**Water-sealed six-axis collaborative robot arm**

**Who needs it and why**
- Machine builders who put arms into wash plants, wet test rigs and outdoor machines.
- Arms in jackets trap dirt, and the jackets tear. These customers want an arm that can get wet as it is.

**Goals**
- 5 kg payload at 907 mm reach, held for as long as the job needs.
- At least 100°/s at the base and shoulder and 150°/s at the other axes; every axis turns at least 150° each way.
- Repeats to ±0.1 mm.
- Works beside people under ISO 10218-1 and ISO/TS 15066.
- After a stop, the arm holds its load and the tool keeps its power. The arm can then be freed by hand.
- Nothing outside the moving links that snags or collects dirt.

**Environment**
- Wet and outdoor, IP68, -20 to 70 °C. The tool end dips into water.

**Must fit**
- Pedestal top 175 mm square: four M8 on a 166 mm circle, two 6 mm dowels on a 164 mm circle. Plug and lead may overhang.
- Tools to ISO 9409-1-50-4-M6, with 24 V and signals through an 8-pole M8 plug.
- Our control cabinet: 48 V, 350 W mean, 20 A fuse, one lead with a keyed M17 plug.
- Acceptance test: scoop and pour water with a 300 ml glass beaker, 68 mm across and 104 mm high. Supply the means to hold it.

**Limits**
- Mass at most 28 kg, so that two people can mount it.
- 100 arms a year.
- Works cost at most €15,000 an arm, with little money tied up before the first sale.
- Customers' fitters must be able to reach the electronics without taking the arm apart.

# The design

**What a stretched arm asks of its joints**

The worst steady load is the arm held level with 5 kg on its flange. I split 907 mm into a 525 mm upper arm and a 382 mm forearm, measured to the wrist centre; the flange lies 152 mm further out. With estimated link masses, the shoulder needs 9.81 × (5 × 1.059 + 6 × 0.26 + 2.4 × 0.525 + 3.3 × 0.785 + 1.9 × 0.907 + 1 × 1.0) = about 132 N m. The same sum gives about 46 N m at the elbow and 8 N m at the wrist. The base turns about a vertical axis, so gravity asks no torque of it, but its bearing takes the shoulder's torque as tilt.

**Where the six axes lie**

The wrist could be three drums set off from one another. Tilting the tool would then also shift the wrist itself, and the big joints would have to correct. I let axes 4, 5 and 6 meet in one point, so the first three axes place that point and the last three only turn the tool, which suits pouring. The price is a singular pose when axes 4 and 6 line up, and a roll joint that takes the elbow's torque as tilt.

The upper arm stands 145 mm to the side of the base axis, and the elbow brings the forearm back by the same 145 mm. The forearm can so fold past the upper arm.

**Three drive sizes, one pattern**

Six equal drives would simplify purchasing. But gear, motor and output bearing weigh about 2.2 kg in the large size and 0.45 kg in the small one. Large drives on axes 4 to 6 would add some 40 N m at the shoulder and bring it to 172 N m, before any heavier housings. So there are three sizes, all coaxial and hollow, with strain wave gears.

- Axes 1 and 2: 1.5 N m × 160 × 0.75 = 180 N m, held to 175 by the gear's 178 N m rating. Peak 300 N m.
- Axis 3: 1.2 × 100 × 0.75 = 90 N m, held to the gear's 87. Peak 204 N m.
- Axes 4 to 6: 0.4 × 100 × 0.75 = 30 N m. Peak 55 N m.

At 120°/s the large motors turn at 3,200 rpm, and at 180°/s the others turn at 3,000; all are rated for 3,500. The cost aim decides the sharing: the three larger drives use the same brake, rotor bearings, encoders and board carrier, and the three small drives share theirs.

One crossed roller bearing carries each joint. On axis 4 it must take up to 204 N m of tilt. On a roller circle of about 41 mm, as on axes 5 and 6, that is a couple of 5 kN; at 62 mm it is 3.3 kN. Axis 4 therefore gets an 82 mm bearing and its own gear case.

**Keeping water out of turning joints**

A labyrinth keeps out spray but not standing water. Each joint has a lip seal of low-temperature FKM, with a dirt lip in the 1 mm gap between the links. It runs on the ground, hard-chromed rim of a stainless 316 output flange, since grit would soon score an aluminium track. Covers and caps close on O-rings.

Air sealed in at 70 °C and cooled to 20 °C loses 1 - 293/343, or about 0.15 bar, which would draw water past the lips. A membrane vent in the foot evens this out as long as the foot is above water.

**Housings without castings**

Castings would need a pattern or die for the base, each housing and the forearm, and the same bored seats afterwards. A pore in a 2 mm wall would also leak. At 100 arms a year I machine them from 6061-T6 bar and block, and paint them. The base is turned as a cone with a 186 mm foot and cut to 156 mm square, because the full round would overhang the pedestal.

The five tee-shaped housings follow one scheme: a barrel for a drive or the leads, a branch to the neighbouring link, and a cap at the rear. In shoulder and elbow the motor flange lies 0.1 mm from the wall, with thermal paste between, because these two motors hold the arm up.

**A tube between shoulder and elbow**

An upper arm milled in one piece would turn most of a long block into chips. I use an aluminium tube, 88 mm outside, on a spigot at each end. Shoulders set its length, a pin in a slot at each end keeps axes 2 and 3 parallel, and twelve radial M4 screws hold each end. A collar slides over the screws and seals them between two O-rings. At the tube's O-ring groove, 85 mm outside and 81.5 mm inside, 300 N m gives 300,000 / 9,330 = 32 MPa, against a yield strength of about 240. Fatigue at the groove and screw holes has still to be worked out.

**The cranked forearm**

A fork would hold the wrist from both sides, but its second prong would put another bearing and seal, and their weight, at the far end of the arm. A single beam, 36 mm thick, carries the wrist from one side, and the bare flange passes the forearm's hub with about 60 mm to spare. The leads run in a channel in the beam, under a bolted cover.

**Leads, boards and the stop**

An outside hose would snag and need glands. A power pair and a bus lead run from board to board through the drives instead, inside steel tubes of 19 or 12 mm bore that keep them off the spinning rotors. Slip rings would allow endless turning, which nobody asks for; loose leads take the twist, and a life test must show for how many turns.

All six joints use the same round drive board. The motor rail feeds only the bridges, and a safe rail feeds brakes and gate drivers. A stop drops both, while an auxiliary rail keeps tool and encoders alive. Feeding the safe rail alone opens the brakes, so that the arm can be moved by hand. Since a stretched arm would then fall, the release must open one brake at a time, in short pulses. The brakes hold 1.5 × 160 = 240 N m at the shoulder, 150 at the elbow and 50 at the wrist.

**Tool end and beaker**

A short sleeve holds the tool board and the M8 socket. The socket stands proud, so a sloped ring of sintered PA12, bedded in soft silicone, surrounds it. Fingers can't grip the socket's cap there, so the cap has a slot. The flange is 7075, since its M6 threads are used again and again. The beaker sits in a sintered PA12 clip with a foam liner; steel sleeves keep the screws' preload off the plastic.

**Building and opening it**

Each next link gets its output flange first and is offered to the housing's front. Bearing, gear and motor then go in from the rear along a guide pin, and one ring of long screws clamps them; axis 4 needs a second ring. Brake, encoders, carrier and board follow. For service, a cap, the base lid or the wrist drum cover comes off and the board lies on top.

**Against the brief**

- **Payload and reach:** met by calculation up to about 45 °C, 132 of 175 N m at the shoulder with 5 kg at the flange, 1,059 mm out.
- **Speed and range:** met, 120 and 180°/s and at least 175° each way at every joint. There are no hard stops; the controller keeps the limits and keeps links, tool, pedestal and base plug apart, which rules out some poses.
- **Repeatability:** to be tested. One step of the 20-bit output encoder is 0.006 mm at the flange, but gear and forearm also yield.
- **Work beside people:** missed until its limits are measured and set. The shoulder alone can move the flange at 2.2 m/s, so the controller must slow it near people. Contact is sensed from motor current and the two encoders, and seal friction blurs that. So safety-rated limits on speed and torque, set by measured contact forces, must apply unless a safety scanner finds nobody near. Their two-channel monitoring has yet to be designed.
- **Stop:** holding is met by the brake figures. The tool stays on the auxiliary rail, whose 48 × 0.6 = 29 W covers its 14 W and the boards' 7 W; the full stop chain is to be tested. Freeing the arm by hand is missed until the release is built. How a person picks one brake, and how long a pulse may last before the arm drops too far, have to be worked out; moving the freed arm through its gears is to be tested.
- **Nothing to snag:** met for snagging, missed for dirt. The arm's only outside lead is at the foot. The bare tool socket would stand 7.5 - 0.6 = 6.9 mm proud; its sloped ring rises 5.4 mm and leaves 1.5 mm, all of it rounded. Screw recesses, pry slots and the slot in the socket's cap would hold some dirt, so soft silicone sealant, not yet modelled, is to fill them flush after the water test, and be picked out again for service. But outside each dirt lip the 1 mm gap between links stays open, up to 4.7 mm deep. The lip must move out to the rim before release.
- **IP68:** to be tested on each arm through two ports in the tool sleeve. The standard leaves depth and time to agreement, so the buyer must name both.
- **Temperature:** missed at full load. The arm runs to 70 °C, but above about 45 °C the controller lowers the lasting torque. The large motors need a longer stack, sized by a heat run at 70 °C; it adds mass and length. The O-rings are plain FKM, good to only about -20 °C, and need the lip seals' low-temperature grade. The cold end is to be tested.
- **Pedestal, tool face, plugs and beaker:** met in size, with a foot 156 mm square; scooping and pouring are to be tested.
- **Power:** to be tested. The next two sums leave out losses in motors and bridges. Lifting at full stretch and speed takes 132 × 2.09 / 0.75 = 368 W for a moment, or 7.7 A against the 20 A fuse. At peak torque and full speed the shoulder alone takes 300 × 2.09 / 0.75 = 836 W, or 17 A, so the controller holds all motors together to 18 A. Brakes, boards and tool add 1.5 A, which makes 19.5 A. Over time it holds the motors to 5.7 A, so that the arm draws (5.7 + 1.5) × 48 = 346 W of the 350 W mean.
- **Mass:** met on an estimate of 23.2 kg against 28.
- **Volume:** 100 arms a year need no casting tools, but the machining hours for two sets a week aren't worked out.
- **Cost:** not costed. Billet housings, the tube and the shared drive pieces serve it. Quotes must show whether €15,000 is kept, and how much money the smallest lots of special bearings and gears tie up before the first sale.
- **Access:** met. Every drive board lies behind one cover and the tool board behind the tool flange. But the base lid is underneath, so for the base's board two people must first unplug the arm, undo its four foot bolts and lay it down. The arm itself stays whole.

Two weak spots remain. The peak tilt of 300 N m on axes 1 and 2 is close to the 313 N m that their bearings allow. Weight and side forces come on top, so the whole load must be worked out before release, and the peak current lowered or the bearings enlarged if it is too much. The one-sided forearm is an open channel that leans on its bolted cover, so its twist needs measuring.

To be done next. None of it is in the model that follows yet, and all four hold up its release:

1. Build and try the brake release.
2. Measure contact and fix the limits near people.
3. Test the large drive hot and lengthen it.
4. Move the dirt lips out to the links' rims.

design.py (build123d, millimetres) builds the pieces and their assembly, and ends with product, the parts list, where each made piece names the folder of its shop programs. Its other words: bodies: what moves as one, the first standing still; joins: how the copies of a body hold; joints: a tree, each at 0 in the pose drawn; couples: gears, screws, belts and cables; cables: drawn only; order: each copy with the way it comes from, and how far; show: about six seconds of the product at work; stands: false if it is held, hung or bolted down; mounted: what a wall, door or bench holds; yearly: how many are made in a year; spec: the ratings, loads, sizes and flows of such a product; drives: what moves each axis; tools: tool points with their payload; unit: two parts of one bought reducer or screw; tolerances: datums, sizes and fits that matter, by piece. Part 1 of 3:

FILE: design.py
"""Water-sealed six-axis collaborative arm, 5 kg at 907 mm, with a spherical wrist."""

import math
from collections import Counter
from functools import cache
from types import SimpleNamespace

from build123d import *


# ---------------------------------------------------------------- skeleton
SHOULDER_HEIGHT, ARM_OFFSET, UPPER_ARM, FOREARM = 245, 145, 525, 382
GAP = 1  # between a housing and the link that it turns
BASE_TURN, ARM_LEAN, ELBOW_BEND, FOREARM_ROLL, WRIST_BEND, TOOL_TURN = 16.5, 35.5, 45.5, 0, 95, 4

# ---------------------------------------------------------------- drives, three sizes
SEAL_DEPTH, WALL_DEPTH, SEAT_DEPTH = 8, 16, 22  # behind a housing's front face: the seal's floor, the bearing's shoulder, the end of its pilot
SEAL_PRESS, SEAL_CONE = 0.3, (4.5, 4)  # a lip seal's oversize; the lead-in of DIN 3760 on its track: less in diameter, length
COUPLING_WALL, PILOT_HEIGHT, DOWEL, DOWEL_L = 10, 3, 4, 12
DOWEL_PRESS, DOWEL_SLIP = 0.02, 0.2  # a pilot centres each part; its dowel only clocks it
PILOT_PLAY, PILOT_FIT, REGISTER = 0.1, 0.01, 1.5  # of a link on its output flange; of the spigots that centre bearing, gear and motor, and their length
BEARING_PRESS, PRESS, BOND, FLAT = 0.01, 0.03, 0.03, 0.6  # of ball bearings; of other rings; play for retaining compound; depth of the rotor shaft's driving flats
ROTOR_BEARING_WIDTH, END_TURNS, SPRING_ROOM, SHIELD_FLANGE, SEAT_FLANGE = 7, 4, 2, 2, 8
BALL_D, RACEWAY_D = 3, 3.1  # of the rotor bearings
FLOAT, SPRING_TURNS = 0.03, 3  # play of the rear rotor bearing in its seat; nested turns of its wave spring, whose strip and free height go with the drive
BRAKE_WIDTH, PILOT_STEP, HEAD_WIDTH, HEAD_WALL, READ_GAP, STEADY_WIDTH, STEADY_PLAY = 10, 1, 7, 2, 0.8, 4, 0.3
CARRIER_SKIRT, CARRIER_PLATE, CARRIER_BOSS, CARRIER_LAND, CARRIER_POST = 2, 2, 5, 6.7, 7.5  # from the encoder head's back
CARRIER_CORNER, POST_D, EAR_SLOT, EAR_WALL = 3, 6, 6, 1.5
PCB, BOARD_D, BOARD_HOLE, BOARD_FLATS, BOARD_PCD = 1.6, 74, 14, (27, 33), 66
BRAKE_ANGLES, POST_ANGLES = (30, 150, 270), (60, 180, 300)
PHASE_HOLE, SENSOR_HOLE = (6, 12), (4, 282)  # in a motor's barrel: diameter, angle
LEAD_D, POWER_D, BUS_D, PHASE_D, ENCODER_D, PAIR_D = 7, 2, 2.2, 1.6, 1.6, 1.2  # the base lead, and the leads inside
BUS_LANE, MINUS_LANE, PLUS_LANE = 6.2, 14.3, 18.3  # y where the arriving leads pass a carrier's ear
BUS_MIDDLE, INNER_MIDDLE, OUTER_MIDDLE = (-3, -1.5), (0, 1.5), (2.6, 0)  # where the leaving leads pass a board's middle
# The drive board's sockets lie flat: x, y and the way that the lead leaves; with their plugs: length behind and ahead of that place, width, height
POWER_IN, BUS_IN, MOTOR_OUT, POWER_OUT, BUS_OUT = (0.5, 18.8, 0), (19, BUS_LANE, 0), (10.2, -7.5, 0), (-21, -7.5, 90), (-7.4, 20.8, 270)
BRAKE_OUT, ENCODER_IN, SENSOR_IN = (-11.8, 29.3, 90), (-2.1, 29.3, 90), (8.2, 29.3, 90)
POWER_PLUG, MOTOR_PLUG = (1.5, 23, 10.2, 5.2), (1.5, 22, 11.9, 5.2)
BRAKE_PLUG, SENSOR_PLUG, BUS_PLUG, ENCODER_PLUG = [(1.6, 4.5, 4.5 + 1.25 * (poles - 1), 4.3) for poles in (2, 3, 5, 6)]
POWER_PITCH, MOTOR_PITCH, PIN_HOLE, ANCHOR_HOLE = 5, 3.5, 1.9, 1  # XT30PW and MR30PW
# The tool board's sockets stand upright: x, y, turn; with their plugs: depth, width, height
TOOL_BUS, TOOL_PORT, TOOL_BUS_PLUG, PORT_PLUG = (0, -15, 90), (15, 0, 0), (4.2, 9.5, 7.3), (4.2, 13.3, 7.3)
FET_Y, PAD_AT, PAD = -21, (-6, -23.5), (34, 8, 1)  # the row of transistors, and the thermal pad under it
CLEARANCE = {2.5: 2.9, 3: 3.4, 4: 4.5, 5: 5.5, 6: 6.6, 8: 9}
COUNTERSINK = 6.8  # for ISO 10642 M3
FACE_CORD, FACE_GROOVE = 1.5, (2, 1.15)  # O-rings in a face: width, depth
BORE_CORD, BORE_GROOVE = 2, (2.65, 1.5)  # O-rings in a bore: width, least depth from the bore


def drive_sizes(**sizes):
    """A drive's sizes, and the heights that follow from them: z = 0 is the housing's front face, the motor lies behind it."""
    m = SimpleNamespace(**{"nest": 0, "others": {}, "seat_screw": None, **sizes})
    if not m.seat_screw:  # one ring of screws holds bearing, gear and motor
        m.seat_d, m.seat_pcd, m.seat_n, m.seat_pilot = m.gear_d, m.gear_pcd, m.gear_n, m.case_bore
    m.seat_thread = (m.seat_screw or m.gear_screw)[0]
    m.z_cup = -WALL_DEPTH - m.bearing_w
    m.z_spline = m.z_cup - m.case_w
    m.z_motor = m.z_spline - m.spline_w
    m.z_flange = m.z_motor - m.motor_flange
    m.z_cam = m.z_motor + 2
    m.z_front = m.z_motor - 0.5
    m.z_collar = m.z_front - ROTOR_BEARING_WIDTH
    m.z_stack = m.z_collar - 1 - END_TURNS
    m.z_shield = m.z_stack - m.stack - END_TURNS - 1
    m.z_rear = m.z_shield + m.nest  # the rear bearing may reach under the winding
    m.z_barrel = m.z_rear - ROTOR_BEARING_WIDTH - SPRING_ROOM
    m.z_brake = m.z_barrel - SHIELD_FLANGE
    m.z_encoder = m.z_brake - BRAKE_WIDTH
    m.z_head = m.z_encoder - HEAD_WIDTH
    m.z_board = m.z_head - CARRIER_POST
    m.z_shaft = m.z_encoder - 1.2
    m.z_tube = m.z_head - CARRIER_BOSS
    m.z_shield_screw = m.z_barrel + 4.2
    m.z_lead = m.z_shield + 3.5
    m.nose = m.journal - 2
    m.tube_end = m.tube - 0.8
    return m


BIG_SIZES = dict(  # what the two larger drives have in common
    link_n=12, link_screw=(5, 12), link_sink=(9, 5), tube=22, passage=19, gear_n=12, bearing_w=13, v_ring=(4, 6), boss_w=5, boss_screw=(6, 25), motor_flange=8,
    journal=30, bearing_d=42, spring=(0.4, 3.2), shaft_bore=24, shield_screw=8, brake_d=60, brake_pcd=52, brake_screw=(3, 25), head_d=58, head_room=46, code_ring=33, steady=(25, 32), ear_x=36)
BIG_PIECES = ("V-ring", "rotor bearing inner ring", "rotor bearing outer ring", "wave spring", "brake body", "brake disc", "motor encoder ring", "output encoder ring", "encoder head",
              "steady bearing inner ring", "steady bearing outer ring", "board carrier", "flexspline screw", "coupling screw", "brake screw", "shield screw")
LARGE = drive_sizes(  # axes 1 and 2: strain wave gear size 32, motor 76
    **BIG_SIZES, name="Large", track=90, seal_d=110, link_pcd=72, link_ring=81, pilot=60, hub=60, wall_bore=84,
    gear_d=110, gear_pcd=100, gear_screw=(5, 70), guide_pin=(5, 70), race=79, case_w=28, case_bore=90, spline_w=14, cup=82, boss_d=56, boss_pcd=44, boss_n=12,
    motor_pilot=90, flange_d=110, barrel=83, stator=76, air_gap=52, stack=18, nest=2, shield_hole=12)
MEDIUM = drive_sizes(  # axis 3: strain wave gear size 25, motor 60
    **BIG_SIZES, name="Elbow", others=dict.fromkeys(BIG_PIECES, "Large"), track=75, seal_d=90, link_pcd=60, link_ring=68, pilot=50, hub=50, wall_bore=64,
    gear_d=85, gear_pcd=75, gear_screw=(4, 60), guide_pin=(4, 60), race=60, case_w=22, case_bore=66, spline_w=10, cup=62, boss_d=45, boss_pcd=34, boss_n=10,
    motor_pilot=68, flange_d=92.8, barrel=67, stator=60, air_gap=40, stack=22, shield_hole=13.5)
SMALL_SIZES = dict(  # strain wave gear size 17, motor 43
    name="Small", track=65, seal_d=80, link_pcd=50, link_n=8, link_screw=(4, 12), link_sink=(8, 4.4), link_ring=57, pilot=40, hub=36, tube=14, passage=12,
    gear_d=60, gear_pcd=54, gear_n=8, bearing_w=11, case_w=17.5, case_bore=48, spline_w=6.5, cup=43, v_ring=(3, 4.5),
    boss_d=30, boss_w=3, boss_pcd=22, boss_n=9, boss_screw=(4, 20), motor_pilot=48, motor_flange=4, flange_d=59.8, barrel=48, stator=43, air_gap=28, stack=16,
    journal=20, bearing_d=32, spring=(0.25, 2.9), shaft_bore=15, shield_screw=6, shield_hole=9, brake_d=44, brake_pcd=37.5, brake_screw=(2.5, 25), head_d=44, head_room=32, code_ring=23, steady=(17, 23), ear_x=30.1)
SMALL = drive_sizes(**SMALL_SIZES, wall_bore=44, race=38, gear_screw=(3, 45), guide_pin=(3, 45))  # axes 5 and 6
ROLL_PIECES = ("output bearing inner ring", "output bearing outer ring", "gear case", "gear screw", "guide pin")
WIDE = drive_sizes(  # axis 4: the small drive on a wider bearing, since it takes the elbow's torque as tilt
    **SMALL_SIZES, others=dict.fromkeys(ROLL_PIECES, "Roll"), wall_bore=66, race=59, gear_screw=(3, 20), guide_pin=(3, 16),
    seat_d=82, seat_pcd=76, seat_n=12, seat_pilot=68, seat_screw=(3, 25), seat_pin=(3, 26))

# ---------------------------------------------------------------- base
BASE_H, NECK_D, NECK_Z, BODY_TOP, BODY_FOOT = 160, 115, 139, (134, 123), (138, 66)
FOOT_D, FOOT_SQUARE, FOOT_RIM, BOLT_PCD, BOLT_SEAT, BOLT_POCKET = 186, 156, 10, 166, 8, 25
NECK_BORE, NECK_DEPTH, BASE_BORE = 110.2, 32, 126
LID_D, LID_T, LID_PCD, LID_N, LID_SPIGOT, JACK_THREAD, JACK_ANGLES = 146, 4, 136, 6, 8, 4, (30, 210)
FOOT_DOWEL, FOOT_DOWEL_R, FOOT_DOWEL_ANGLES = (6, 8), 82, (30, 210)
INLET_ANGLE, INLET_Z, INLET_SEAT, INLET_THREAD, VENT_Z, VENT_THREAD, PORT_PITCH = 114, 50, 28, 20, 28, 12, 1.5
INLET_TAIL, PLUG_THREAD, PLUG_FROM, PLUG_SEAT, PLUG_END = 14, (17, 1), 6, 13, 46  # an M17 circular connector
BASE_DRIVE_TURN = 120
FOOT_BOLT, FOOT_WASHER = (8, 20), (8.4, 16, 1.6)

# ---------------------------------------------------------------- tee housings: barrel along z, branch along +x
# "bore" takes the cap, "room" lies behind it, and "relief" is turned out of that to lighten the far housings
COLLAR_D, COLLAR_L, COLLAR_NOSE, TUBE_D, BRANCH_L = 93, 28, (89.6, 5), 88, 68
TUBE_BORE, TUBE_SEAT, COLLAR_BORE, STEP_L, SPIGOT_L, SPIGOT_BORE = 81, 81.5, 88.3, 8, 27, 69
TUBE_SCREW, TUBE_SCREW_N, TUBE_SCREW_Z, TUBE_SINK, TUBE_RING_Z = (4, 10), 12, 8.5, 9.6, 17.5  # from the tube's end, under the collar
TUBE_PIN, TUBE_PIN_Z, TUBE_PIN_ANGLE, TUBE_SLOT = (4, 8), 3.5, 180, (4.03, 6.5)
TUBE_START = BRANCH_L + STEP_L
TUBE_L = UPPER_ARM - 2 * TUBE_START
SHOULDER = SimpleNamespace(d=115, front=83, rear=62, branch=[(114, 0), (114, SHOULDER_HEIGHT - BASE_H - GAP)], blend=12, drive=LARGE, coupling=LARGE, undercut=96,
                           bore=NECK_BORE, room=NECK_BORE, relief=None)
KNUCKLE = SimpleNamespace(d=115, front=ARM_OFFSET - SHOULDER.front - GAP, rear=57, branch=[(COLLAR_D, 0), (COLLAR_D, BRANCH_L)], blend=9, drive=None, coupling=None,
                          bore=NECK_BORE, room=108, relief=None)
ELBOW = SimpleNamespace(d=100, front=72, rear=75, branch=[(COLLAR_D, 0), (COLLAR_D, BRANCH_L)], blend=10, drive=MEDIUM, coupling=None, bore=93, room=93, relief=95)
ROLL = SimpleNamespace(d=90, front=83, rear=60, branch=[(86, 0), (100, 66), (100, ARM_OFFSET - ELBOW.front - GAP)], blend=9, drive=WIDE, coupling=MEDIUM, undercut=80,
                       bore=83, room=83, relief=85)
WRIST = SimpleNamespace(d=90, front=82, rear=68, branch=[(89, 0), (89, 72)], blend=9, drive=SMALL, coupling=SMALL, undercut=82, bore=83, room=83, relief=86)
CAP_SPIGOT, CAP_WALL, CAP_RIM, CAP_SCREW, CAP_SCREW_Z, CAP_RING_Z, CAP_NOTCH = 13, 2, 7, (3, 5), 4, 9.5, 3.4
MOUTH_L, MOUTH_RAMP = 6.5, 1.5  # a cap's O-ring passes the set screws' holes unsqueezed, and meets a ramp behind them
PRY_SLOT = (10, 1.5)  # two in each housing's rim, to lever the cap off
SHOULDER_CAP = SimpleNamespace(d=SHOULDER.d, bore=SHOULDER.bore, height=8, edge=5)
ELBOW_CAP = SimpleNamespace(d=ELBOW.d, bore=ELBOW.bore, height=8, edge=5)
ROLL_CAP = SimpleNamespace(d=ROLL.d, bore=ROLL.bore, height=8, edge=5)
WRIST_CAP = SimpleNamespace(d=WRIST.d, bore=WRIST.bore, height=13, edge=3)

# ---------------------------------------------------------------- forearm: x along axis 4, z along axis 5
HUB_D, HUB_START, HUB_END = 90, ROLL.front + GAP, 163
HEEL_X, HEEL_R, WAIST_X, WAIST_HALF, RING_D = 152, 43, 345, 34, 100
BEAM_IN, BEAM_T, COVER_T = -WRIST.branch[-1][1] - GAP, 36, 14
BEAM_OUT = BEAM_IN - BEAM_T
FOREARM_BLEND, FOREARM_EDGE, COVER_EDGE = 10, 3, 3
BEAM_WALL, BEAM_FLOOR, SCREW_BOSS, CHANNEL_DEPTH, CHANNEL_CORNER, RING_ROOM, COVER_SKIN = 3.5, 3, 5.5, 4, 6.5, 80, 2.5
COVER_RIM, CORD_INSET, CORD_RING, CORD_CORNER = 5, 2.5, 85, 6
SHAFT_FROM, SHAFT_TO, SHAFT_CORNER, SHAFT_END = 119, 159, 11, -12  # cable shaft through the bridge
COVER_SCREWS = [(113, 0), (171, 38), (171, -38), (331, 30.5), (331, -30.5)]
COVER_COUNTERBORE = (6, 3)
HUB_ROOM = 64
DRUM_D, DRUM_H, DRUM_EDGE, DRUM_FLANGE, DRUM_CONE, DRUM_PCD, DRUM_SEAT, DRUM_SCALLOP = 85, 91, 8, 10.5, 18, 94, 9, 7.5
DRUM_RING, DRUM_BORE, DRUM_END = 84, 81, 2

# ---------------------------------------------------------------- tool end
SLEEVE_D, SLEEVE_L, SLEEVE_EDGE, PORT_Z, TEST_PORT_ANGLES, TEST_PLUG, SOCKET_SEAT = 90, 63, 2, 31, (45, -45), (4, 5), 14.5
SOCKET_THREAD, SOCKET_PITCH, SOCKET_SHANK, SOCKET_TAIL = 10, 0.75, 6, 10  # the panel thread of an M8 socket
SLEEVE_BORE, LEDGE_D, LEDGE_Z, PLATE_D, PLATE_T, PLATE_PCD, PLATE_N, PLATE_SPIGOT = 70, 56, 13, 85, 4, 76, 8, 6
SLEEVE_RECESS = (82, 15, 48)  # diameter, from, to
TOOL_BOARD_D, TOOL_BOARD_PCD, TOOL_BOARD_TURN, SPACER = 69, 61, 22.5, 2
FLANGE_D, FLANGE_H, FLANGE_PCD, FLANGE_RECESS, FLANGE_THREAD, FLANGE_PIN = 63, 6, 50, 31.5, (6, 8), (6, 7)  # ISO 9409-1-50-4-M6; under the holder
HOLDER_D, HOLDER_T, HOLDER_SKIRT, HOLDER_SEAT, STEM_D = 68, 11, 5.5, 4, 18
HOLDER_SLEEVE = (6.6, 10)  # steel, takes the screws' preload off the plastic
HOLDER_PEG = (5.8, 5)  # clocks the holder in the flange's pin hole
CLIP_Z, CLIP_FLATS, CLIP_FACETS, CLIP_W, CLIP_MOUTH = 88, 82, 8, 20, 24
CLIP_BORE, LINER = 72, 3  # the foam is 1 thicker than its room, and springs the fingers open
BEAKER_D, BEAKER_H, BEAKER_LIP, BEAKER_WALL, BEAKER_FOOT = 68, 104, 75, 1.6, 58


# ================================================================ helpers
def section(corners):
    """A half section in XZ from (diameter, z) corners; a third number chamfers the corner, or rounds it if negative."""
    face = Face(Wire.make_polygon([(d / 2, z) for d, z, *_ in corners]))
    for d, z, *edge in corners:
        if edge:
            corner = [face.vertices().sort_by_distance((d / 2, z, 0))[0]]
            face = face.chamfer_2d(edge[0], edge[0], corner) if edge[0] > 0 else face.fillet_2d(-edge[0], corner)
    return face.rotate(Axis.X, 90)


def ring(inner, outer, z0, z1, edge=0):
    """The section of a plain ring or groove, with its corners chamfered by edge."""
    return section([(d, z, edge) if edge and d else (d, z) for d, z in ((inner, z0), (outer, z0), (outer, z1), (inner, z1))])


def cavity(bore):
    """The section of the room inside a bore that is given from its upper to its lower end."""
    (d0, z0, *_), (d1, z1, *_) = bore[0], bore[-1]
    upper = [(0, z0 + 1), (d0 + 3, z0 + 1), (d0 + 3, z0)] if d0 else []
    lower = [(d1 + 3, z1), (d1 + 3, z1 - 1), (0, z1 - 1)] if d1 else []
    return section(upper + bore + lower)


def raised(corners, by):
    return [(d, z + by, *edge) for d, z, *edge in corners]


def polar(r, angle):
    return r * math.cos(math.radians(angle)), r * math.sin(math.radians(angle))


def circle_of(pcd, count, start=0):
    return [polar(pcd / 2, start + 360 * k / count) for k in range(count)]


def radial(angle, r, z):
    """A place on a barrel, its z pointing outward."""
    return Rot(0, 0, angle) * Pos(r, 0, z) * Rot(0, 90, 0)


def drill(d, depth, places, on=Location()):
    """Holes from the plane `on` down its -z."""
    with Locations([on * Pos(*p) for p in places]):
        Cylinder(d / 2, depth, align=(Align.CENTER, Align.CENTER, Align.MAX), mode=Mode.SUBTRACT)


def countersink(places, on, hole=CLEARANCE[3], top=COUNTERSINK):
    with Locations([on * Pos(*p) for p in places]):
        Cone(hole / 2, top / 2, (top - hole) / 2, align=(Align.CENTER, Align.CENTER, Align.MAX), mode=Mode.SUBTRACT)


FLIP = Rot(180, 0, 0)
ALONG_X = Rot(0, 90, 0)


def groove_root(bore):
    return math.floor(bore - 2 * BORE_GROOVE[1])


def bore_groove(bore, z):
    """An O-ring's groove in a spigot that goes into this bore: root diameter, from, to."""
    return groove_root(bore), z - BORE_GROOVE[0] / 2, z + BORE_GROOVE[0] / 2


def cut_grooves(grooves, outer):
    for root, z0, z1 in grooves:
        revolve(ring(root, outer + 1, z0, z1), Axis.Z, mode=Mode.SUBTRACT)


def cut_face_groove(ring_bore, on):
    middle = ring_bore + FACE_CORD
    groove = ring(middle - FACE_GROOVE[0], middle + FACE_GROOVE[0], -FACE_GROOVE[1], 0)
    revolve(groove.moved(on), Axis.Z.located(on), mode=Mode.SUBTRACT)


def link_holes(m):
    return circle_of(m.link_pcd, m.link_n)


def link_dowel(m):
    return [polar(m.link_pcd / 2, 180 / m.link_n)]


def gear_holes(m):
    return circle_of(m.gear_pcd, m.gear_n)


def gear_pin(m):
    return [polar(m.gear_pcd / 2, 180 / m.gear_n)]


def seat_holes(m):
    return circle_of(m.seat_pcd, m.seat_n)


def seat_pin(m):
    return [polar(m.seat_pcd / 2, 180 / m.seat_n)]


def boss_holes(m):
    return circle_of(m.boss_pcd, m.boss_n)


def brake_holes(m):
    return [polar(m.brake_pcd / 2, a) for a in BRAKE_ANGLES]


BOARD_HOLES = [polar(BOARD_PCD / 2, a) for a in POST_ANGLES]


def cut_coupling(m, face, depth=COUPLING_WALL):
    """Where a link takes a drive's output flange: threads, dowel hole and O-ring groove. The face's z points out of the link."""
    drill(m.link_screw[0], depth, link_holes(m), face)
    drill(DOWEL + DOWEL_SLIP, depth, [(x, -y) for x, y in link_dowel(m)], face)
    cut_face_groove(m.link_ring, face)


def drive_seat(m, room):
    """Seal recess, front wall and the pilot for the crossed roller bearing, which opens into a bore of diameter `room`."""
    lead_in = min(0.5, (room - m.seat_d) / 2)
    mouth = m.seat_d + 2 * lead_in
    return [(m.seal_d, 0, 0.5), (m.seal_d, -SEAL_DEPTH), (m.wall_bore, -SEAL_DEPTH), (m.wall_bore, -WALL_DEPTH), (m.seat_d, -WALL_DEPTH), (m.seat_d, 1 - lead_in - SEAT_DEPTH),
            *([(mouth, -SEAT_DEPTH)] if room > mouth + 0.01 else []), (room, -SEAT_DEPTH)]


def cut_seat_holes(m, front):
    """The threads in a front wall, and the hole for the pin that lines the drive's parts up with them."""
    floor = front * Pos(0, 0, -SEAL_DEPTH)
    drill(m.seat_thread, WALL_DEPTH - SEAL_DEPTH, seat_holes(m), floor)
    drill(m.seat_thread - DOWEL_PRESS, WALL_DEPTH - SEAL_DEPTH, seat_pin(m), floor)


# ================================================================ base
BASE_OUTSIDE = [(FOOT_D, 0, 0.5), (FOOT_D, FOOT_RIM), BODY_FOOT, (*BODY_TOP, -14), (NECK_D, NECK_Z, -8), (NECK_D, BASE_H, 0.5)]
BASE_INSIDE = [*raised(drive_seat(LARGE, NECK_BORE), BASE_H), (NECK_BORE, BASE_H - NECK_DEPTH), (BASE_BORE, BASE_H - NECK_DEPTH - 10),
               (BASE_BORE, LID_T, 1), (LID_D, LID_T), (LID_D, 0, 0.5)]
FOOT_BOLTS = circle_of(BOLT_PCD, 4, 45)
LID_HOLES = circle_of(LID_PCD, LID_N)
FOOT_DOWELS = [polar(FOOT_DOWEL_R, a) for a in FOOT_DOWEL_ANGLES]
CONE_SLOPE = math.degrees(math.atan((FOOT_D - BODY_FOOT[0]) / 2 / (BODY_FOOT[1] - FOOT_RIM)))
INLET_R, INLET_SINK = FOOT_D / 2 - (INLET_Z - FOOT_RIM) * math.tan(math.radians(CONE_SLOPE)), 2
INLET_FACE = Rot(0, 0, INLET_ANGLE) * Pos(INLET_R, 0, INLET_Z) * Rot(0, 90 - CONE_SLOPE, 0) * Pos(0, 0, -INLET_SINK)
BASE_FRONT = Pos(0, 0, BASE_H) * Rot(0, 0, BASE_DRIVE_TURN)
VENT_FACE = radial(90, FOOT_SQUARE / 2, VENT_Z)
BLIND_M3, PORT_DEPTH = 8, 20


def make_base():
    with BuildPart() as base:
        revolve(section(BASE_OUTSIDE + BASE_INSIDE), Axis.Z)
        Box(FOOT_SQUARE, FOOT_SQUARE, 3 * BASE_H, mode=Mode.INTERSECT)
        with BuildSketch(Plane.XY.offset(BOLT_SEAT)):
            with PolarLocations(BOLT_PCD / 2 + BOLT_POCKET / 2, 4, 45):
                SlotCenterToCenter(BOLT_POCKET, BOLT_POCKET)
        extrude(amount=BODY_FOOT[1], mode=Mode.SUBTRACT)
        drill(CLEARANCE[8], BOLT_SEAT, FOOT_BOLTS, Pos(0, 0, BOLT_SEAT))
        drill(*FOOT_DOWEL, [(x, -y) for x, y in FOOT_DOWELS], FLIP)
        drill(3, BLIND_M3, LID_HOLES, Pos(0, 0, LID_T) * FLIP)
        cut_seat_holes(LARGE, BASE_FRONT)
        drill(INLET_SEAT, 2 * INLET_SINK, [(0, 0)], INLET_FACE * Pos(0, 0, 2 * INLET_SINK))
        drill(INLET_THREAD, PORT_DEPTH, [(0, 0)], INLET_FACE)
        drill(VENT_THREAD, PORT_DEPTH, [(0, 0)], VENT_FACE)
    return base.part


LID_OUTSIDE = [(0, 0.2), (LID_D - 0.4, 0.2, 0.3), (LID_D - 0.4, LID_T, 0.5), (BASE_BORE - 0.1, LID_T), (BASE_BORE - 0.1, LID_T + LID_SPIGOT, 0.8)]
LID_INSIDE = [(BASE_BORE - 9, LID_T + LID_SPIGOT, 0.3), (BASE_BORE - 9, LID_T - 1, -1), (0, LID_T - 1)]
LID_RING_Z = LID_T + LID_SPIGOT / 2
LID_GROOVES = [bore_groove(BASE_BORE, LID_RING_Z)]
JACK_HOLES = [polar(LID_PCD / 2, a) for a in JACK_ANGLES]  # two screws in these push the lid out of its O-ring's grip


def make_base_lid():
    with BuildPart() as lid:
        revolve(section(LID_OUTSIDE + LID_INSIDE), Axis.Z)
        cut_grooves(LID_GROOVES, BASE_BORE)
        drill(CLEARANCE[3], LID_T, LID_HOLES, Pos(0, 0, LID_T))
        countersink(LID_HOLES, Pos(0, 0, 0.2) * FLIP)
        drill(JACK_THREAD, LID_T, JACK_HOLES, Pos(0, 0, LID_T))
    return lid.part


# ================================================================ tee housings and caps
def tee_skin(t, past=0, stub=0):
    """Barrel and branch with their blend; past and stub lengthen them."""
    (d1, x1) = t.branch[-1]
    with BuildPart() as skin:
        with Locations(Rot(0, 0, 180)):
            Cylinder(t.d / 2, 2 * (max(t.front, t.rear) + 30))
        add(Solid.revolve(section([(0, 0), *t.branch[:-1], (d1, x1 + past + stub), (0, x1 + past + stub)]), 360, Axis.Z).moved(ALONG_X))
        seam = [e for e in skin.edges() if e.geom_type not in (GeomType.LINE, GeomType.CIRCLE)]
        fillet(seam, t.blend)
        split(bisect_by=Plane.XY.offset(t.front + past), keep=Keep.BOTTOM)
        split(bisect_by=Plane.XY.offset(-t.rear - past), keep=Keep.TOP)
    return skin.part


def cap_mouth(t):
    mouth = groove_root(t.bore) + 2 * BORE_CORD + 0.1
    return raised([(t.bore, MOUTH_L + MOUTH_RAMP), (mouth, MOUTH_L), (mouth, 0, 0.3)], -t.rear)


def tee_bore(t):
    if t.drive:
        return [*raised(drive_seat(t.drive, t.room), t.front), *cap_mouth(t)]
    return [(LARGE.pilot, t.front, 0.5), (LARGE.pilot, t.front - COUPLING_WALL, 0.5), (t.room, t.front - COUPLING_WALL, -1),
            (t.room, CAP_SPIGOT + 3 - t.rear), (t.bore, CAP_SPIGOT + 1 - t.rear), *cap_mouth(t)]


def tee_reliefs(t):
    """From where to where the barrel is thinned; a land stays round a motor's flange that gives its heat to the housing."""
    if not t.relief:
        return []
    start, end, m = CAP_SPIGOT + 1 - t.rear, t.front - SEAT_DEPTH - 1, t.drive
    return [(start, t.front + m.z_flange - 1), (t.front + m.z_motor + 1, end)] if m is MEDIUM else [(start, end)]


def branch_floor(t, d):
    """How far in a bore of diameter d goes to open fully into the barrel."""
    return math.floor(math.sqrt((t.room / 2) ** 2 - (d / 2) ** 2)) - 1


def branch_bore(t):
    end = t.branch[-1][1]
    if t.coupling:
        floor = branch_floor(t, t.undercut)
        return [(t.coupling.pilot, end, 0.5), (t.coupling.pilot, end - COUPLING_WALL), (t.undercut, end - COUPLING_WALL), (t.undercut, floor), (0, floor)]
    floor = branch_floor(t, SPIGOT_BORE)
    return [(SPIGOT_BORE, TUBE_START + SPIGOT_L, 1), (SPIGOT_BORE, floor), (0, floor)]


SPIGOT_OUTSIDE = [(TUBE_D, BRANCH_L), (TUBE_D, TUBE_START, 0.3), (TUBE_SEAT - BOND, TUBE_START), (TUBE_SEAT - BOND, TUBE_START + SPIGOT_L, 1)]
SPIGOT_GROOVES = [bore_groove(COLLAR_BORE, BRANCH_L + STEP_L / 2)]
SPIGOT_WALL = (TUBE_SEAT - SPIGOT_BORE) / 2
TUBE_END = Pos(TUBE_START, 0, 0) * ALONG_X  # where the tube stands on a branch


def tube_screw_places(d):
    return [radial(360 * (k + 0.5) / TUBE_SCREW_N, d / 2, TUBE_SCREW_Z) for k in range(TUBE_SCREW_N)]


def tube_pin_place(d):
    return radial(TUBE_PIN_ANGLE, d / 2, TUBE_PIN_Z)


def branch_face(t):
    return Pos(t.branch[-1][1], 0, 0) * ALONG_X * Rot(0, 0, 180)


def cap_screw_places(t):
    return [radial(a, t.d / 2, CAP_SCREW_Z - t.rear) for a in (90, 270)]


def tee_housing(t):
    with BuildPart() as spigot:
        revolve(section([(0, BRANCH_L), *SPIGOT_OUTSIDE, (0, TUBE_START + SPIGOT_L)]), Axis.Z)
        cut_grooves(SPIGOT_GROOVES, TUBE_D)
    with BuildPart() as passage:
        revolve(cavity(branch_bore(t)), Axis.Z)
    with BuildPart() as tee:
        add(tee_skin(t))
        if not t.coupling:
            add(ALONG_X * spigot.part)
        revolve(cavity(tee_bore(t)).rotate(Axis.Z, 180), Axis.Z, mode=Mode.SUBTRACT)
        for z0, z1 in tee_reliefs(t):
            revolve(ring(0, t.relief, z0, z1).rotate(Axis.Z, 180), Axis.Z, mode=Mode.SUBTRACT)
        add(ALONG_X * passage.part, mode=Mode.SUBTRACT)
        if t.coupling:
            cut_coupling(t.coupling, branch_face(t))
        else:
            for place in tube_screw_places(TUBE_SEAT):
                drill(TUBE_SCREW[0], SPIGOT_WALL + 1, [(0, 0)], TUBE_END * place)
            drill(TUBE_PIN[0] - DOWEL_PRESS, SPIGOT_WALL + 1, [(0, 0)], TUBE_END * tube_pin_place(TUBE_SEAT))
        if t.drive:
            cut_seat_holes(t.drive, Pos(0, 0, t.front))
        else:
            cut_coupling(LARGE, Pos(0, 0, t.front))
        for place in cap_screw_places(t):
            drill(CAP_SCREW[0], CAP_SCREW[1], [(0, 0)], place)
        with Locations((0, 0, -t.rear)):
            Box(t.d + t.blend, PRY_SLOT[0], 2 * PRY_SLOT[1], mode=Mode.SUBTRACT)
    return tee.part


def make_shoulder_housing():
    return tee_housing(SHOULDER)


def make_arm_knuckle():
    return tee_housing(KNUCKLE)


def make_elbow_housing():
    return tee_housing(ELBOW)


def make_roll_housing():
    return tee_housing(ROLL)


def make_wrist_housing():
    return tee_housing(WRIST)


def cap_outside(c):
    spigot = c.bore - 0.1
    return [(0, -c.height), (c.d, -c.height, -c.edge), (c.d, 0, 0.3), (spigot, 0), (spigot, CAP_SPIGOT, 0.8)]


def cap_inside(c):
    bore = c.d - 2 * CAP_RIM
    return [(bore, CAP_SPIGOT, 0.3), (bore, CAP_WALL - c.height, -1), (0, CAP_WALL - c.height)]


def cap_grooves(c):
    """For the tips of the two set screws, and behind them for the O-ring."""
    return [(c.d - 2 * CAP_SCREW[1] + 0.1, CAP_SCREW_Z - CAP_NOTCH / 2, CAP_SCREW_Z + CAP_NOTCH / 2), bore_groove(c.bore, CAP_RING_Z)]


def end_cap(c):
    with BuildPart() as cap:
        revolve(section(cap_outside(c) + cap_inside(c)), Axis.Z)
        cut_grooves(cap_grooves(c), c.bore)
    return cap.part


def make_shoulder_cap():
    return end_cap(SHOULDER_CAP)


def make_elbow_cap():
    return end_cap(ELBOW_CAP)


def make_roll_cap():
    return end_cap(ROLL_CAP)


def make_wrist_cap():
    return end_cap(WRIST_CAP)


# ================================================================ upper arm
def both_ends(corners):
    return corners + [(d, TUBE_L - z, *edge) for d, z, *edge in reversed(corners)]


TUBE_OUTSIDE = both_ends([(TUBE_D, 0, 0.5)])
TUBE_INSIDE = both_ends([(TUBE_SEAT, 0, 0.5), (TUBE_SEAT, SPIGOT_L + 1), (TUBE_BORE, SPIGOT_L + 2)])[::-1]
TUBE_GROOVES = [bore_groove(COLLAR_BORE, z) for z in (TUBE_RING_Z, TUBE_L - TUBE_RING_Z)]
TUBE_ENDS = [Location(), Pos(0, 0, TUBE_L) * FLIP]


def make_upper_arm_tube():
    """Each end stands on a shoulder, which sets the link's length; a pin in each slot sets axes 2 and 3 parallel."""
    hole, depth = CLEARANCE[TUBE_SCREW[0]], TUBE_D - TUBE_BORE
    sunk_hole = section([(0, 1), (TUBE_SINK + 2, 1), (hole, (hole - TUBE_SINK) / 2), (hole, -depth), (0, -depth)])
    with BuildPart() as tube:
        revolve(section(TUBE_OUTSIDE + TUBE_INSIDE), Axis.Z)
        cut_grooves(TUBE_GROOVES, TUBE_D)
        for end in TUBE_ENDS:
            for place in tube_screw_places(TUBE_D):
                revolve(sunk_hole.moved(end * place), Axis.Z.located(end * place), mode=Mode.SUBTRACT)
            with BuildSketch(Plane(end * radial(TUBE_PIN_ANGLE, TUBE_D / 2, 0))):
                SlotOverall(2 * TUBE_SLOT[1], TUBE_SLOT[0])
            extrude(amount=TUBE_BORE - TUBE_D, mode=Mode.SUBTRACT)
    return tube.part


COLLAR_END = COLLAR_L + COLLAR_NOSE[1]
COLLAR_OUTSIDE = [(COLLAR_D, 0, 0.3), (COLLAR_D, COLLAR_L, -5), (COLLAR_NOSE[0], COLLAR_END)]
COLLAR_INSIDE = [(COLLAR_BORE, COLLAR_END), (COLLAR_BORE, 1.5), (COLLAR_BORE + 1, 0)]


def make_tube_collar():
    """Slides over the tube's screws, and seals them between two O-rings, whose grip keeps it there."""
    with BuildPart() as collar:
        revolve(section(COLLAR_OUTSIDE + COLLAR_INSIDE), Axis.Z)
    return collar.part


# ================================================================ forearm
DRUM_HOLES = circle_of(DRUM_PCD, 4, 45)
RING_SCREWS = [(FOREARM + x, y) for x, y in DRUM_HOLES]
HUB_FACE = Pos(HUB_START, 0, 0) * Rot(0, -90, 0)
RING_FACE = Pos(FOREARM, 0, BEAM_IN) * Rot(0, 0, 180)
HUB_DEPTH, SHAFT_X = SHAFT_TO - HUB_START - 1, (SHAFT_FROM + SHAFT_TO) / 2
HUB_BORE = [(SMALL.pilot, 0, 0.5), (SMALL.pilot, -COUPLING_WALL), (HUB_ROOM, -COUPLING_WALL), (HUB_ROOM, -HUB_DEPTH), (0, -HUB_DEPTH)]
RING_BORE = [*drive_seat(SMALL, RING_ROOM), (RING_ROOM, -BEAM_T)]


def beam_plan(inset):
    """The beam seen along axis 5: a round heel and tapering flanks."""
    taper = math.asin((HEEL_R - WAIST_HALF) / (WAIST_X - HEEL_X))
    x0, y0 = HEEL_X + (HEEL_R - inset) * math.sin(taper), (HEEL_R - inset) * math.cos(taper)
    y1 = y0 - (FOREARM - x0) * math.tan(taper)
    with BuildSketch() as plan:
        with BuildLine():
            ThreePointArc((x0, y0), (HEEL_X - HEEL_R + inset, 0), (x0, -y0))
            Polyline((x0, -y0), (FOREARM, -y1), (FOREARM, y1), (x0, y0))
        make_face()
    return plan.face()


@cache
def beam_outline():
    with BuildSketch() as plan:
        add(beam_plan(0))
        with Locations((FOREARM, 0)):
            Circle(RING_D / 2)
        fillet([v for v in plan.vertices() if WAIST_X - 10 < v.X < FOREARM and abs(v.Y) > 1], FOREARM_BLEND)
    return plan.face()


@cache
def channel_outline(wall=BEAM_WALL, room=RING_ROOM):
    """The cable channel: it passes the screw bosses and opens into the room round the wrist drive."""
    boss = SCREW_BOSS + wall - BEAM_WALL
    with BuildSketch() as plan:
        add(beam_plan(wall))
        with Locations(COVER_SCREWS[:3]):
            Circle(boss, mode=Mode.SUBTRACT)
        with Locations([(x + RING_D / 2, y) for x, y in COVER_SCREWS[3:]]):
            SlotCenterToCenter(RING_D, 2 * boss, mode=Mode.SUBTRACT)
        on_boss = lambda v: any(abs(math.dist((v.X, v.Y), p) - boss) < 0.01 for p in COVER_SCREWS)
        on_wall = lambda v: beam_plan(wall).outer_wire().distance_to(v) < 0.01
        fillet([v for v in plan.vertices() if on_boss(v) and on_wall(v)], CHANNEL_CORNER)
        with Locations((FOREARM, 0)):
            Circle(room / 2)
    return plan.face()


@cache
def cord_outline():
    """The way of the cover's O-ring: on the forearm's wall, with all screws outside it."""
    plan = channel_outline(CORD_INSET, CORD_RING)
    return plan.fillet_2d(CORD_CORNER, [v for v in plan.vertices() if WAIST_X < v.X < FOREARM])


@cache
def trough_outline():
    """The deep part of the channel, which stops short of the wrist drive's seat."""
    end = COVER_SCREWS[3][0] + SCREW_BOSS + 2
    with BuildSketch() as plan:
        add(channel_outline())
        split(bisect_by=Plane.YZ.offset(end), keep=Keep.BOTTOM)
        fillet(plan.vertices().group_by(Axis.X)[-1], CHANNEL_CORNER)
    return plan.face()


@cache
def shaft_outline():
    """The cable shaft, which also hollows the bridge."""
    with BuildSketch() as plan:
        add(beam_plan(BEAM_WALL + 1))
        split(bisect_by=Plane.YZ.offset(SHAFT_TO), keep=Keep.BOTTOM)
        split(bisect_by=Plane.YZ.offset(SHAFT_FROM), keep=Keep.TOP)
        offset(amount=-SHAFT_CORNER)
        offset(amount=SHAFT_CORNER)
    return plan.face()


@cache
def forearm_skin():
    with BuildPart() as skin:
        extrude(beam_outline().moved(Pos(0, 0, BEAM_OUT)), -BEAM_OUT, dir=(0, 0, 1))
        split(bisect_by=Plane.YZ.offset(HUB_END + 20), keep=Keep.BOTTOM)
        with Locations(Pos(HUB_START, 0, 0) * ALONG_X * Rot(0, 0, 180)):
            Cylinder(HUB_D / 2, HUB_END + 20 - HUB_START, align=(Align.CENTER, Align.CENTER, Align.MIN))
        fillet([e for e in skin.edges() if e.geom_type not in (GeomType.LINE, GeomType.CIRCLE)], FOREARM_BLEND)
        extrude(beam_outline().moved(Pos(0, 0, BEAM_OUT)), BEAM_T + 2 * FOREARM_BLEND, dir=(0, 0, 1))
        with BuildSketch(Plane.XZ) as crank:
            Polygon((HUB_END, HUB_D), (HUB_END, BEAM_IN), (FOREARM + RING_D, BEAM_IN), (FOREARM + RING_D, HUB_D), align=None)
            fillet(crank.vertices().sort_by_distance((HUB_END, BEAM_IN, 0))[0], FOREARM_BLEND)
        extrude(amount=RING_D, both=True, mode=Mode.SUBTRACT)
        front = [f for f in skin.faces() if f.bounding_box().min.X > HUB_END - 0.01 and f.bounding_box().min.Z > BEAM_IN - 0.01]
        edges = [e for f in front for e in f.edges()]
        fillet([e for e in edges if sum(e.is_same(other) for other in edges) == 1], FOREARM_EDGE)
    return skin.part


def make_forearm():
    with BuildPart() as hub_room:
        revolve(cavity(HUB_BORE), Axis.Z)
    with BuildPart() as ring_room:
        revolve(cavity(RING_BORE), Axis.Z)
    with BuildPart() as forearm:
        add(forearm_skin())
        extrude(trough_outline().moved(Pos(0, 0, BEAM_OUT)), BEAM_T - BEAM_FLOOR, dir=(0, 0, 1), mode=Mode.SUBTRACT)
        extrude(channel_outline().moved(Pos(0, 0, BEAM_OUT)), CHANNEL_DEPTH, dir=(0, 0, 1), mode=Mode.SUBTRACT)
        extrude(shaft_outline().moved(Pos(0, 0, BEAM_OUT)), SHAFT_END - BEAM_OUT, dir=(0, 0, 1), mode=Mode.SUBTRACT)
        add(HUB_FACE * hub_room.part, mode=Mode.SUBTRACT)
        add(RING_FACE * ring_room.part, mode=Mode.SUBTRACT)
        cut_coupling(SMALL, HUB_FACE)
        cut_seat_holes(SMALL, RING_FACE)
        drill(3, BLIND_M3 + 1, COVER_SCREWS + RING_SCREWS, Pos(0, 0, BEAM_OUT) * FLIP)
    return forearm.part


def make_forearm_cover():
    """z = 0 lies on the forearm, metal to metal; the outer face is at z = COVER_T."""
    with BuildPart() as cover:
        extrude(beam_outline(), COVER_T, dir=(0, 0, 1))
        fillet([e for e in cover.edges().group_by(Axis.Z)[-1] if e.center().X < WAIST_X - 20], COVER_EDGE)
        extrude(channel_outline(COVER_RIM), COVER_T - COVER_SKIN, dir=(0, 0, 1), mode=Mode.SUBTRACT)
        with BuildSketch():
            offset(cord_outline(), FACE_GROOVE[0] / 2)
            offset(cord_outline(), -FACE_GROOVE[0] / 2, mode=Mode.SUBTRACT)
        extrude(amount=FACE_GROOVE[1], mode=Mode.SUBTRACT)
        top = Pos(0, 0, COVER_T)
        drill(RING_ROOM, COVER_T, [(FOREARM, 0)], top)
        drill(CLEARANCE[3], COVER_T, COVER_SCREWS + RING_SCREWS, top)
        drill(*COVER_COUNTERBORE, COVER_SCREWS, top)
    return cover.part


DRUM_OUTSIDE = [(RING_D, 0, 0.3), (RING_D, DRUM_FLANGE, -2), (DRUM_D, DRUM_CONE, -3), (DRUM_D, DRUM_H, -DRUM_EDGE), (0, DRUM_H)]
DRUM_INSIDE = [(0, DRUM_H - DRUM_END), (DRUM_BORE, DRUM_H - DRUM_END, DRUM_END - DRUM_EDGE), (DRUM_BORE, 0, 0.3)]
DRUM_SCALLOPS = circle_of(DRUM_PCD + 1.5, 4, 45)


def make_wrist_drum_cover():
    with BuildPart() as drum:
        revolve(section(DRUM_OUTSIDE + DRUM_INSIDE), Axis.Z)
        drill(DRUM_SCALLOP, DRUM_CONE, DRUM_SCALLOPS, Pos(0, 0, DRUM_SEAT + DRUM_CONE))
        drill(CLEARANCE[3], DRUM_SEAT, DRUM_HOLES, Pos(0, 0, DRUM_SEAT))
        cut_face_groove(DRUM_RING, FLIP)
    return drum.part


# ================================================================ tool end
PLATE_Z = SLEEVE_L - PLATE_T
SLEEVE_OUTSIDE = [(SLEEVE_D, 0, 0.5), (SLEEVE_D, SLEEVE_L, -SLEEVE_EDGE)]
SLEEVE_INSIDE = [(PLATE_D, SLEEVE_L, 0.3), (PLATE_D, PLATE_Z), (SLEEVE_BORE, PLATE_Z, 0.8), (SLEEVE_BORE, LEDGE_Z), (LEDGE_D, LEDGE_Z),
                 (LEDGE_D, COUPLING_WALL), (SMALL.pilot, COUPLING_WALL, 0.5), (SMALL.pilot, 0, 0.5)]
PLATE_HOLES = circle_of(PLATE_PCD, PLATE_N, 180 / PLATE_N)
TOOL_BOARD_HOLES = circle_of(TOOL_BOARD_PCD, 4, -TOOL_BOARD_TURN)
SOCKET_FACE = radial(0, SLEEVE_D / 2 - 0.6, PORT_Z)
TEST_PORTS = [radial(a, SLEEVE_D / 2, PORT_Z) for a in TEST_PORT_ANGLES]


def make_tool_sleeve():
    with BuildPart() as sleeve:
        revolve(section(SLEEVE_OUTSIDE + SLEEVE_INSIDE), Axis.Z)
        revolve(ring(SLEEVE_BORE - 1, *SLEEVE_RECESS), Axis.Z, mode=Mode.SUBTRACT)
        cut_coupling(SMALL, FLIP, LEDGE_Z)
        drill(3, BLIND_M3, PLATE_HOLES, Pos(0, 0, PLATE_Z))
        drill(3, BLIND_M3 + 1, TOOL_BOARD_HOLES, Pos(0, 0, LEDGE_Z))
        drill(SOCKET_SEAT, 1, [(0, 0)], SOCKET_FACE * Pos(0, 0, 1))
        drill(SOCKET_THREAD, 11, [(0, 0)], SOCKET_FACE)
        for port in TEST_PORTS:
            drill(TEST_PLUG[0], 11, [(0, 0)], port)
    return sleeve.part


def make_socket_ring():
    """A ramp round the tool socket, with z = 0 on the socket's seat; its foot is hollowed to the sleeve."""
    with BuildPart() as ramp:
        revolve(section([(SOCKET_SEAT, -3), (34, -3), (16, 6, -1), (11.4, 6), (11.4, 3.3), (SOCKET_SEAT, 3.3)]), Axis.Z)
        with Locations(SOCKET_FACE.inverse() * Rot(0, 0, 180)):
            Cylinder(SLEEVE_D / 2, 2 * SLEEVE_L, mode=Mode.SUBTRACT)
    return ramp.part


FLANGE_TOP = PLATE_T + FLANGE_H
FLANGE_OUTSIDE = [(SLEEVE_BORE - 0.05, -PLATE_SPIGOT, 0.6), (SLEEVE_BORE - 0.05, 0), (PLATE_D - 0.3, 0, 0.5), (PLATE_D - 0.3, PLATE_T, 0.3),
                  (FLANGE_D, PLATE_T), (FLANGE_D, FLANGE_TOP, 0.5)]
FLANGE_INSIDE = [(FLANGE_RECESS, FLANGE_TOP, 0.5), (FLANGE_RECESS, PLATE_T), (0, PLATE_T), (0, 0), (38, 0), (38, -PLATE_SPIGOT, 0.5)]
FLANGE_RING_Z = -PLATE_SPIGOT / 2 + 0.3
FLANGE_GROOVES = [bore_groove(SLEEVE_BORE, FLANGE_RING_Z)]
FLANGE_HOLES = circle_of(FLANGE_PCD, 4, 45)
FLANGE_PIN_AT = [(FLANGE_PCD / 2, 0)]


def make_tool_flange():
    """The mounting face of ISO 9409-1-50-4-M6."""
    with BuildPart() as flange:
        revolve(section(FLANGE_OUTSIDE + FLANGE_INSIDE), Axis.Z)
        cut_grooves(FLANGE_GROOVES, SLEEVE_BORE)
        drill(FLANGE_THREAD[0], FLANGE_THREAD[1] + 2, FLANGE_HOLES, Pos(0, 0, FLANGE_TOP))
        drill(*FLANGE_PIN, FLANGE_PIN_AT, Pos(0, 0, FLANGE_TOP))
        drill(CLEARANCE[3], PLATE_T, PLATE_HOLES, Pos(0, 0, PLATE_T))
        countersink(PLATE_HOLES, Pos(0, 0, PLATE_T))
    return flange.part


def make_beaker_holder():
    """A sprung clip on a stem; z = 0 lies on the tool flange."""
    with BuildPart() as holder:
        revolve(section([(0, HOLDER_T), (HOLDER_D, HOLDER_T, -1), (HOLDER_D, -HOLDER_SKIRT), (FLANGE_D + 0.6, -HOLDER_SKIRT, 0.4), (FLANGE_D + 0.6, 0), (0, 0)]), Axis.Z)
        Cylinder(STEM_D / 2, CLIP_Z - CLIP_BORE / 2 - 1, align=(Align.CENTER, Align.CENTER, Align.MIN))
        fillet(holder.edges().filter_by(GeomType.CIRCLE).filter_by(lambda e: abs(e.radius - STEM_D / 2) < 0.01).sort_by(Axis.Z)[0], 2)
        with BuildSketch(Plane.XZ):
            with Locations((0, CLIP_Z)):
                RegularPolygon(CLIP_FLATS / 2, CLIP_FACETS, major_radius=False, rotation=180 / CLIP_FACETS)
                Rectangle(CLIP_MOUTH, CLIP_FLATS, align=(Align.CENTER, Align.MIN), mode=Mode.SUBTRACT)
        extrude(amount=CLIP_W / 2, both=True)
        with Locations(Pos(0, 0, CLIP_Z) * Rot(90, 0, 0)):
            Cylinder(CLIP_BORE / 2, 2 * CLIP_W, mode=Mode.SUBTRACT)
        with Locations(FLANGE_PIN_AT):
            Cylinder(HOLDER_PEG[0] / 2, HOLDER_PEG[1], align=(Align.CENTER, Align.CENTER, Align.MAX))
        chamfer(holder.edges().filter_by_position(Axis.Z, -HOLDER_PEG[1], -HOLDER_PEG[1]).sort_by(SortBy.RADIUS)[0], 0.8)
        top = Pos(0, 0, HOLDER_T)
        drill(HOLDER_SLEEVE[1], HOLDER_T, FLANGE_HOLES, top)
        drill(12, HOLDER_T - HOLDER_SEAT, FLANGE_HOLES, top)
    return holder.part


def make_clip_liner():
    with BuildPart() as liner:
        with BuildSketch(Plane.XZ):
            with Locations((0, CLIP_Z)):
                Circle(CLIP_BORE / 2)
                Circle(CLIP_BORE / 2 - LINER, mode=Mode.SUBTRACT)
                Rectangle(CLIP_MOUTH, CLIP_FLATS, align=(Align.CENTER, Align.MIN), mode=Mode.SUBTRACT)
        extrude(amount=CLIP_W / 2, both=True)
    return liner.part


def make_beaker():
    inner, lip = BEAKER_D - 2 * BEAKER_WALL, BEAKER_H - 7
    with BuildPart() as beaker:
        revolve(section([(0, 0), (BEAKER_D, 0, -10), (BEAKER_D, lip, -8), (BEAKER_LIP, BEAKER_H), (BEAKER_LIP - 2 * BEAKER_WALL, BEAKER_H + 0.7),
                         (inner, lip + 0.7, -9.6), (inner, BEAKER_WALL, -8.4), (0, BEAKER_WALL)]), Axis.Z)
    return beaker.part


# ================================================================ the drives' own pieces
WEB_Z = -WALL_DEPTH + COUPLING_WALL
DISC_Z = GAP - SEAL_DEPTH
CONE_Z = DISC_Z + SEAL_CONE[1]


def output_flange_outside(m):
    pilot = m.pilot - PILOT_PLAY
    return [(m.hub, -WALL_DEPTH, 0.5), (m.hub, DISC_Z), (m.track - SEAL_CONE[0], DISC_Z), (m.track, CONE_Z), (m.track, GAP, 0.3), (pilot, GAP), (pilot, GAP + PILOT_HEIGHT, 0.5)]


def output_flange_inside(m):
    """The recess just clears the screws' tips, and leaves a neck of 4.5 between hub and disc."""
    recess = m.boss_pcd + m.boss_screw[0] + 1
    return [(recess, GAP + PILOT_HEIGHT, 1.5), (recess, WEB_Z), (m.tube, WEB_Z, 0.5), (m.tube, -WALL_DEPTH, 0.3)]

def output_flange(m):
    """Carries the next link; its hard-chromed rim is the track of the lip seal."""
    with BuildPart() as flange:
        revolve(section(output_flange_outside(m) + output_flange_inside(m)), Axis.Z)
        drill(m.boss_screw[0], COUPLING_WALL, boss_holes(m), Pos(0, 0, WEB_Z))
        drill(CLEARANCE[m.link_screw[0]], SEAL_DEPTH, link_holes(m), Pos(0, 0, GAP))
        drill(*m.link_sink, link_holes(m), Pos(0, 0, DISC_Z) * FLIP)
        drill(DOWEL - DOWEL_PRESS, SEAL_DEPTH, link_dowel(m), Pos(0, 0, GAP))
    return flange.part


def cable_tube_outside(m):
    end, pilot, seat, z_pilot = m.tube_end - BOND, m.tube - PILOT_FIT, m.tube + PRESS, m.z_cup - m.boss_w - 1
    return [(end, m.z_tube, 0.2), (end, m.z_shaft), (m.tube - 0.3, m.z_shaft), (m.tube - 0.3, z_pilot - 1), (pilot, z_pilot), (pilot, -WALL_DEPTH), (seat, 1 - WALL_DEPTH),
            (seat, WEB_Z), (m.tube + 1.6, WEB_Z), (m.tube + 1.6, WEB_Z + 2, 0.3)]


def cable_tube_inside(m):
    return [(m.passage, WEB_Z + 2, 0.5), (m.passage, m.z_tube, 0.2)]


def cable_tube(m):
    """Turns with the output: centres bearing and flexspline, shields the cables, and carries the output encoder's ring."""
    with BuildPart() as tube:
        revolve(section(cable_tube_outside(m) + cable_tube_inside(m)), Axis.Z)
    return tube.part


CASE_PLAY, CASE_THREAD, CASE_PIN = 0.4, 12, 6.5  # a gear case stands free in its housing; depths of the blind holes in the roll axis's


def gear_case_outside(m):
    body, flange, z = m.gear_d - CASE_PLAY, m.seat_d - CASE_PLAY, m.z_cup - SEAT_FLANGE
    return [(body, m.z_spline, 0.3), *([(body, z), (flange, z, 0.3)] if m.seat_screw else []), (flange, m.z_cup, 0.3)]


def gear_case_inside(m):
    z = m.z_cup - REGISTER - 0.5
    return [(m.seat_pilot, m.z_cup, 0.3), *([(m.seat_pilot, z), (m.case_bore, z, 0.3)] if m.seat_screw else []), (m.case_bore, m.z_spline, 0.3)]


def gear_case(m):
    """Its bore, turned in one chucking, centres the circular spline on the output bearing."""
    with BuildPart() as case:
        revolve(section(gear_case_outside(m) + gear_case_inside(m)), Axis.Z)
        drill(CLEARANCE[m.seat_thread], m.case_w, seat_holes(m) + seat_pin(m), Pos(0, 0, m.z_cup))
        if m.seat_screw:
            drill(m.gear_screw[0], CASE_THREAD, gear_holes(m), Pos(0, 0, m.z_spline + CASE_THREAD))
            drill(m.guide_pin[0] - DOWEL_PRESS, CASE_PIN, gear_pin(m), Pos(0, 0, m.z_spline + CASE_PIN))
    return case.part


def motor_housing_outside(m):
    pilot = m.motor_pilot - PILOT_FIT
    return [(m.barrel, m.z_barrel, 0.3), (m.barrel, m.z_flange), (m.flange_d, m.z_flange, 0.5), (m.flange_d, m.z_motor, 0.5), (pilot, m.z_motor), (pilot, m.z_motor + REGISTER, 0.3)]


def motor_housing_inside(m):
    seat = m.bearing_d - BEARING_PRESS
    return [(m.bearing_d - 3.5, m.z_motor + REGISTER, 0.3), (m.bearing_d - 3.5, m.z_front), (seat, m.z_front), (seat, m.z_collar, 0.3),
            (m.stator - 2, m.z_collar), (m.stator - 2, m.z_stack), (m.stator, m.z_stack), (m.stator, m.z_barrel, 0.5)]


def shield_screw_places(m):
    return [radial(a, m.barrel / 2 - 0.1, m.z_shield_screw) for a in POST_ANGLES]


def lead_hole(m, hole):
    return radial(hole[1], m.barrel / 2, m.z_lead)


def motor_housing(m):
    """In shoulder and elbow its flange lies against the housing's wall, with thermal paste in the 0.1 between them, and takes the motor's heat past the gear."""
    with BuildPart() as housing:
        revolve(section(motor_housing_outside(m) + motor_housing_inside(m)), Axis.Z)
        drill(CLEARANCE[m.gear_screw[0]], m.motor_flange, gear_holes(m) + gear_pin(m), Pos(0, 0, m.z_motor))
        for place in shield_screw_places(m):
            drill(CLEARANCE[3], 5, [(0, 0)], place)
            countersink([(0, 0)], place)
            drill(COUNTERSINK, 1, [(0, 0)], place * Pos(0, 0, 1))
        for hole in (PHASE_HOLE, SENSOR_HOLE):
            drill(hole[0], 5, [(0, 0)], lead_hole(m, hole))
    return housing.part


def end_shield_outside(m):
    pilot, boss = m.stator - PILOT_FIT, m.bearing_d + 6
    return [(m.barrel, m.z_brake - PILOT_STEP, 0.3), (m.barrel, m.z_barrel, 0.3), (pilot, m.z_barrel), (pilot, m.z_shield, 0.5), *([(boss, m.z_shield), (boss, m.z_rear, 0.3)] if m.nest else [])]


def end_shield_inside(m):
    seat = m.bearing_d + FLOAT  # the ring slides in grease, so that the wave spring holds the rotor against the wave generator's thrust, warm or cold
    return [(seat, m.z_rear, 0.3), (seat, m.z_barrel), (m.bearing_d - 7, m.z_barrel), (m.bearing_d - 7, m.z_brake, 0.3), (m.brake_d, m.z_brake), (m.brake_d, m.z_brake - PILOT_STEP, 0.3)]


def end_shield(m):
    """Its rim centres the brake."""
    with BuildPart() as shield:
        revolve(section(end_shield_outside(m) + end_shield_inside(m)), Axis.Z)
        drill(m.brake_screw[0], m.z_shield - m.z_brake, brake_holes(m), Pos(0, 0, m.z_shield))
        for place in shield_screw_places(m):
            drill(3, m.shield_hole, [(0, 0)], place)
    return shield.part
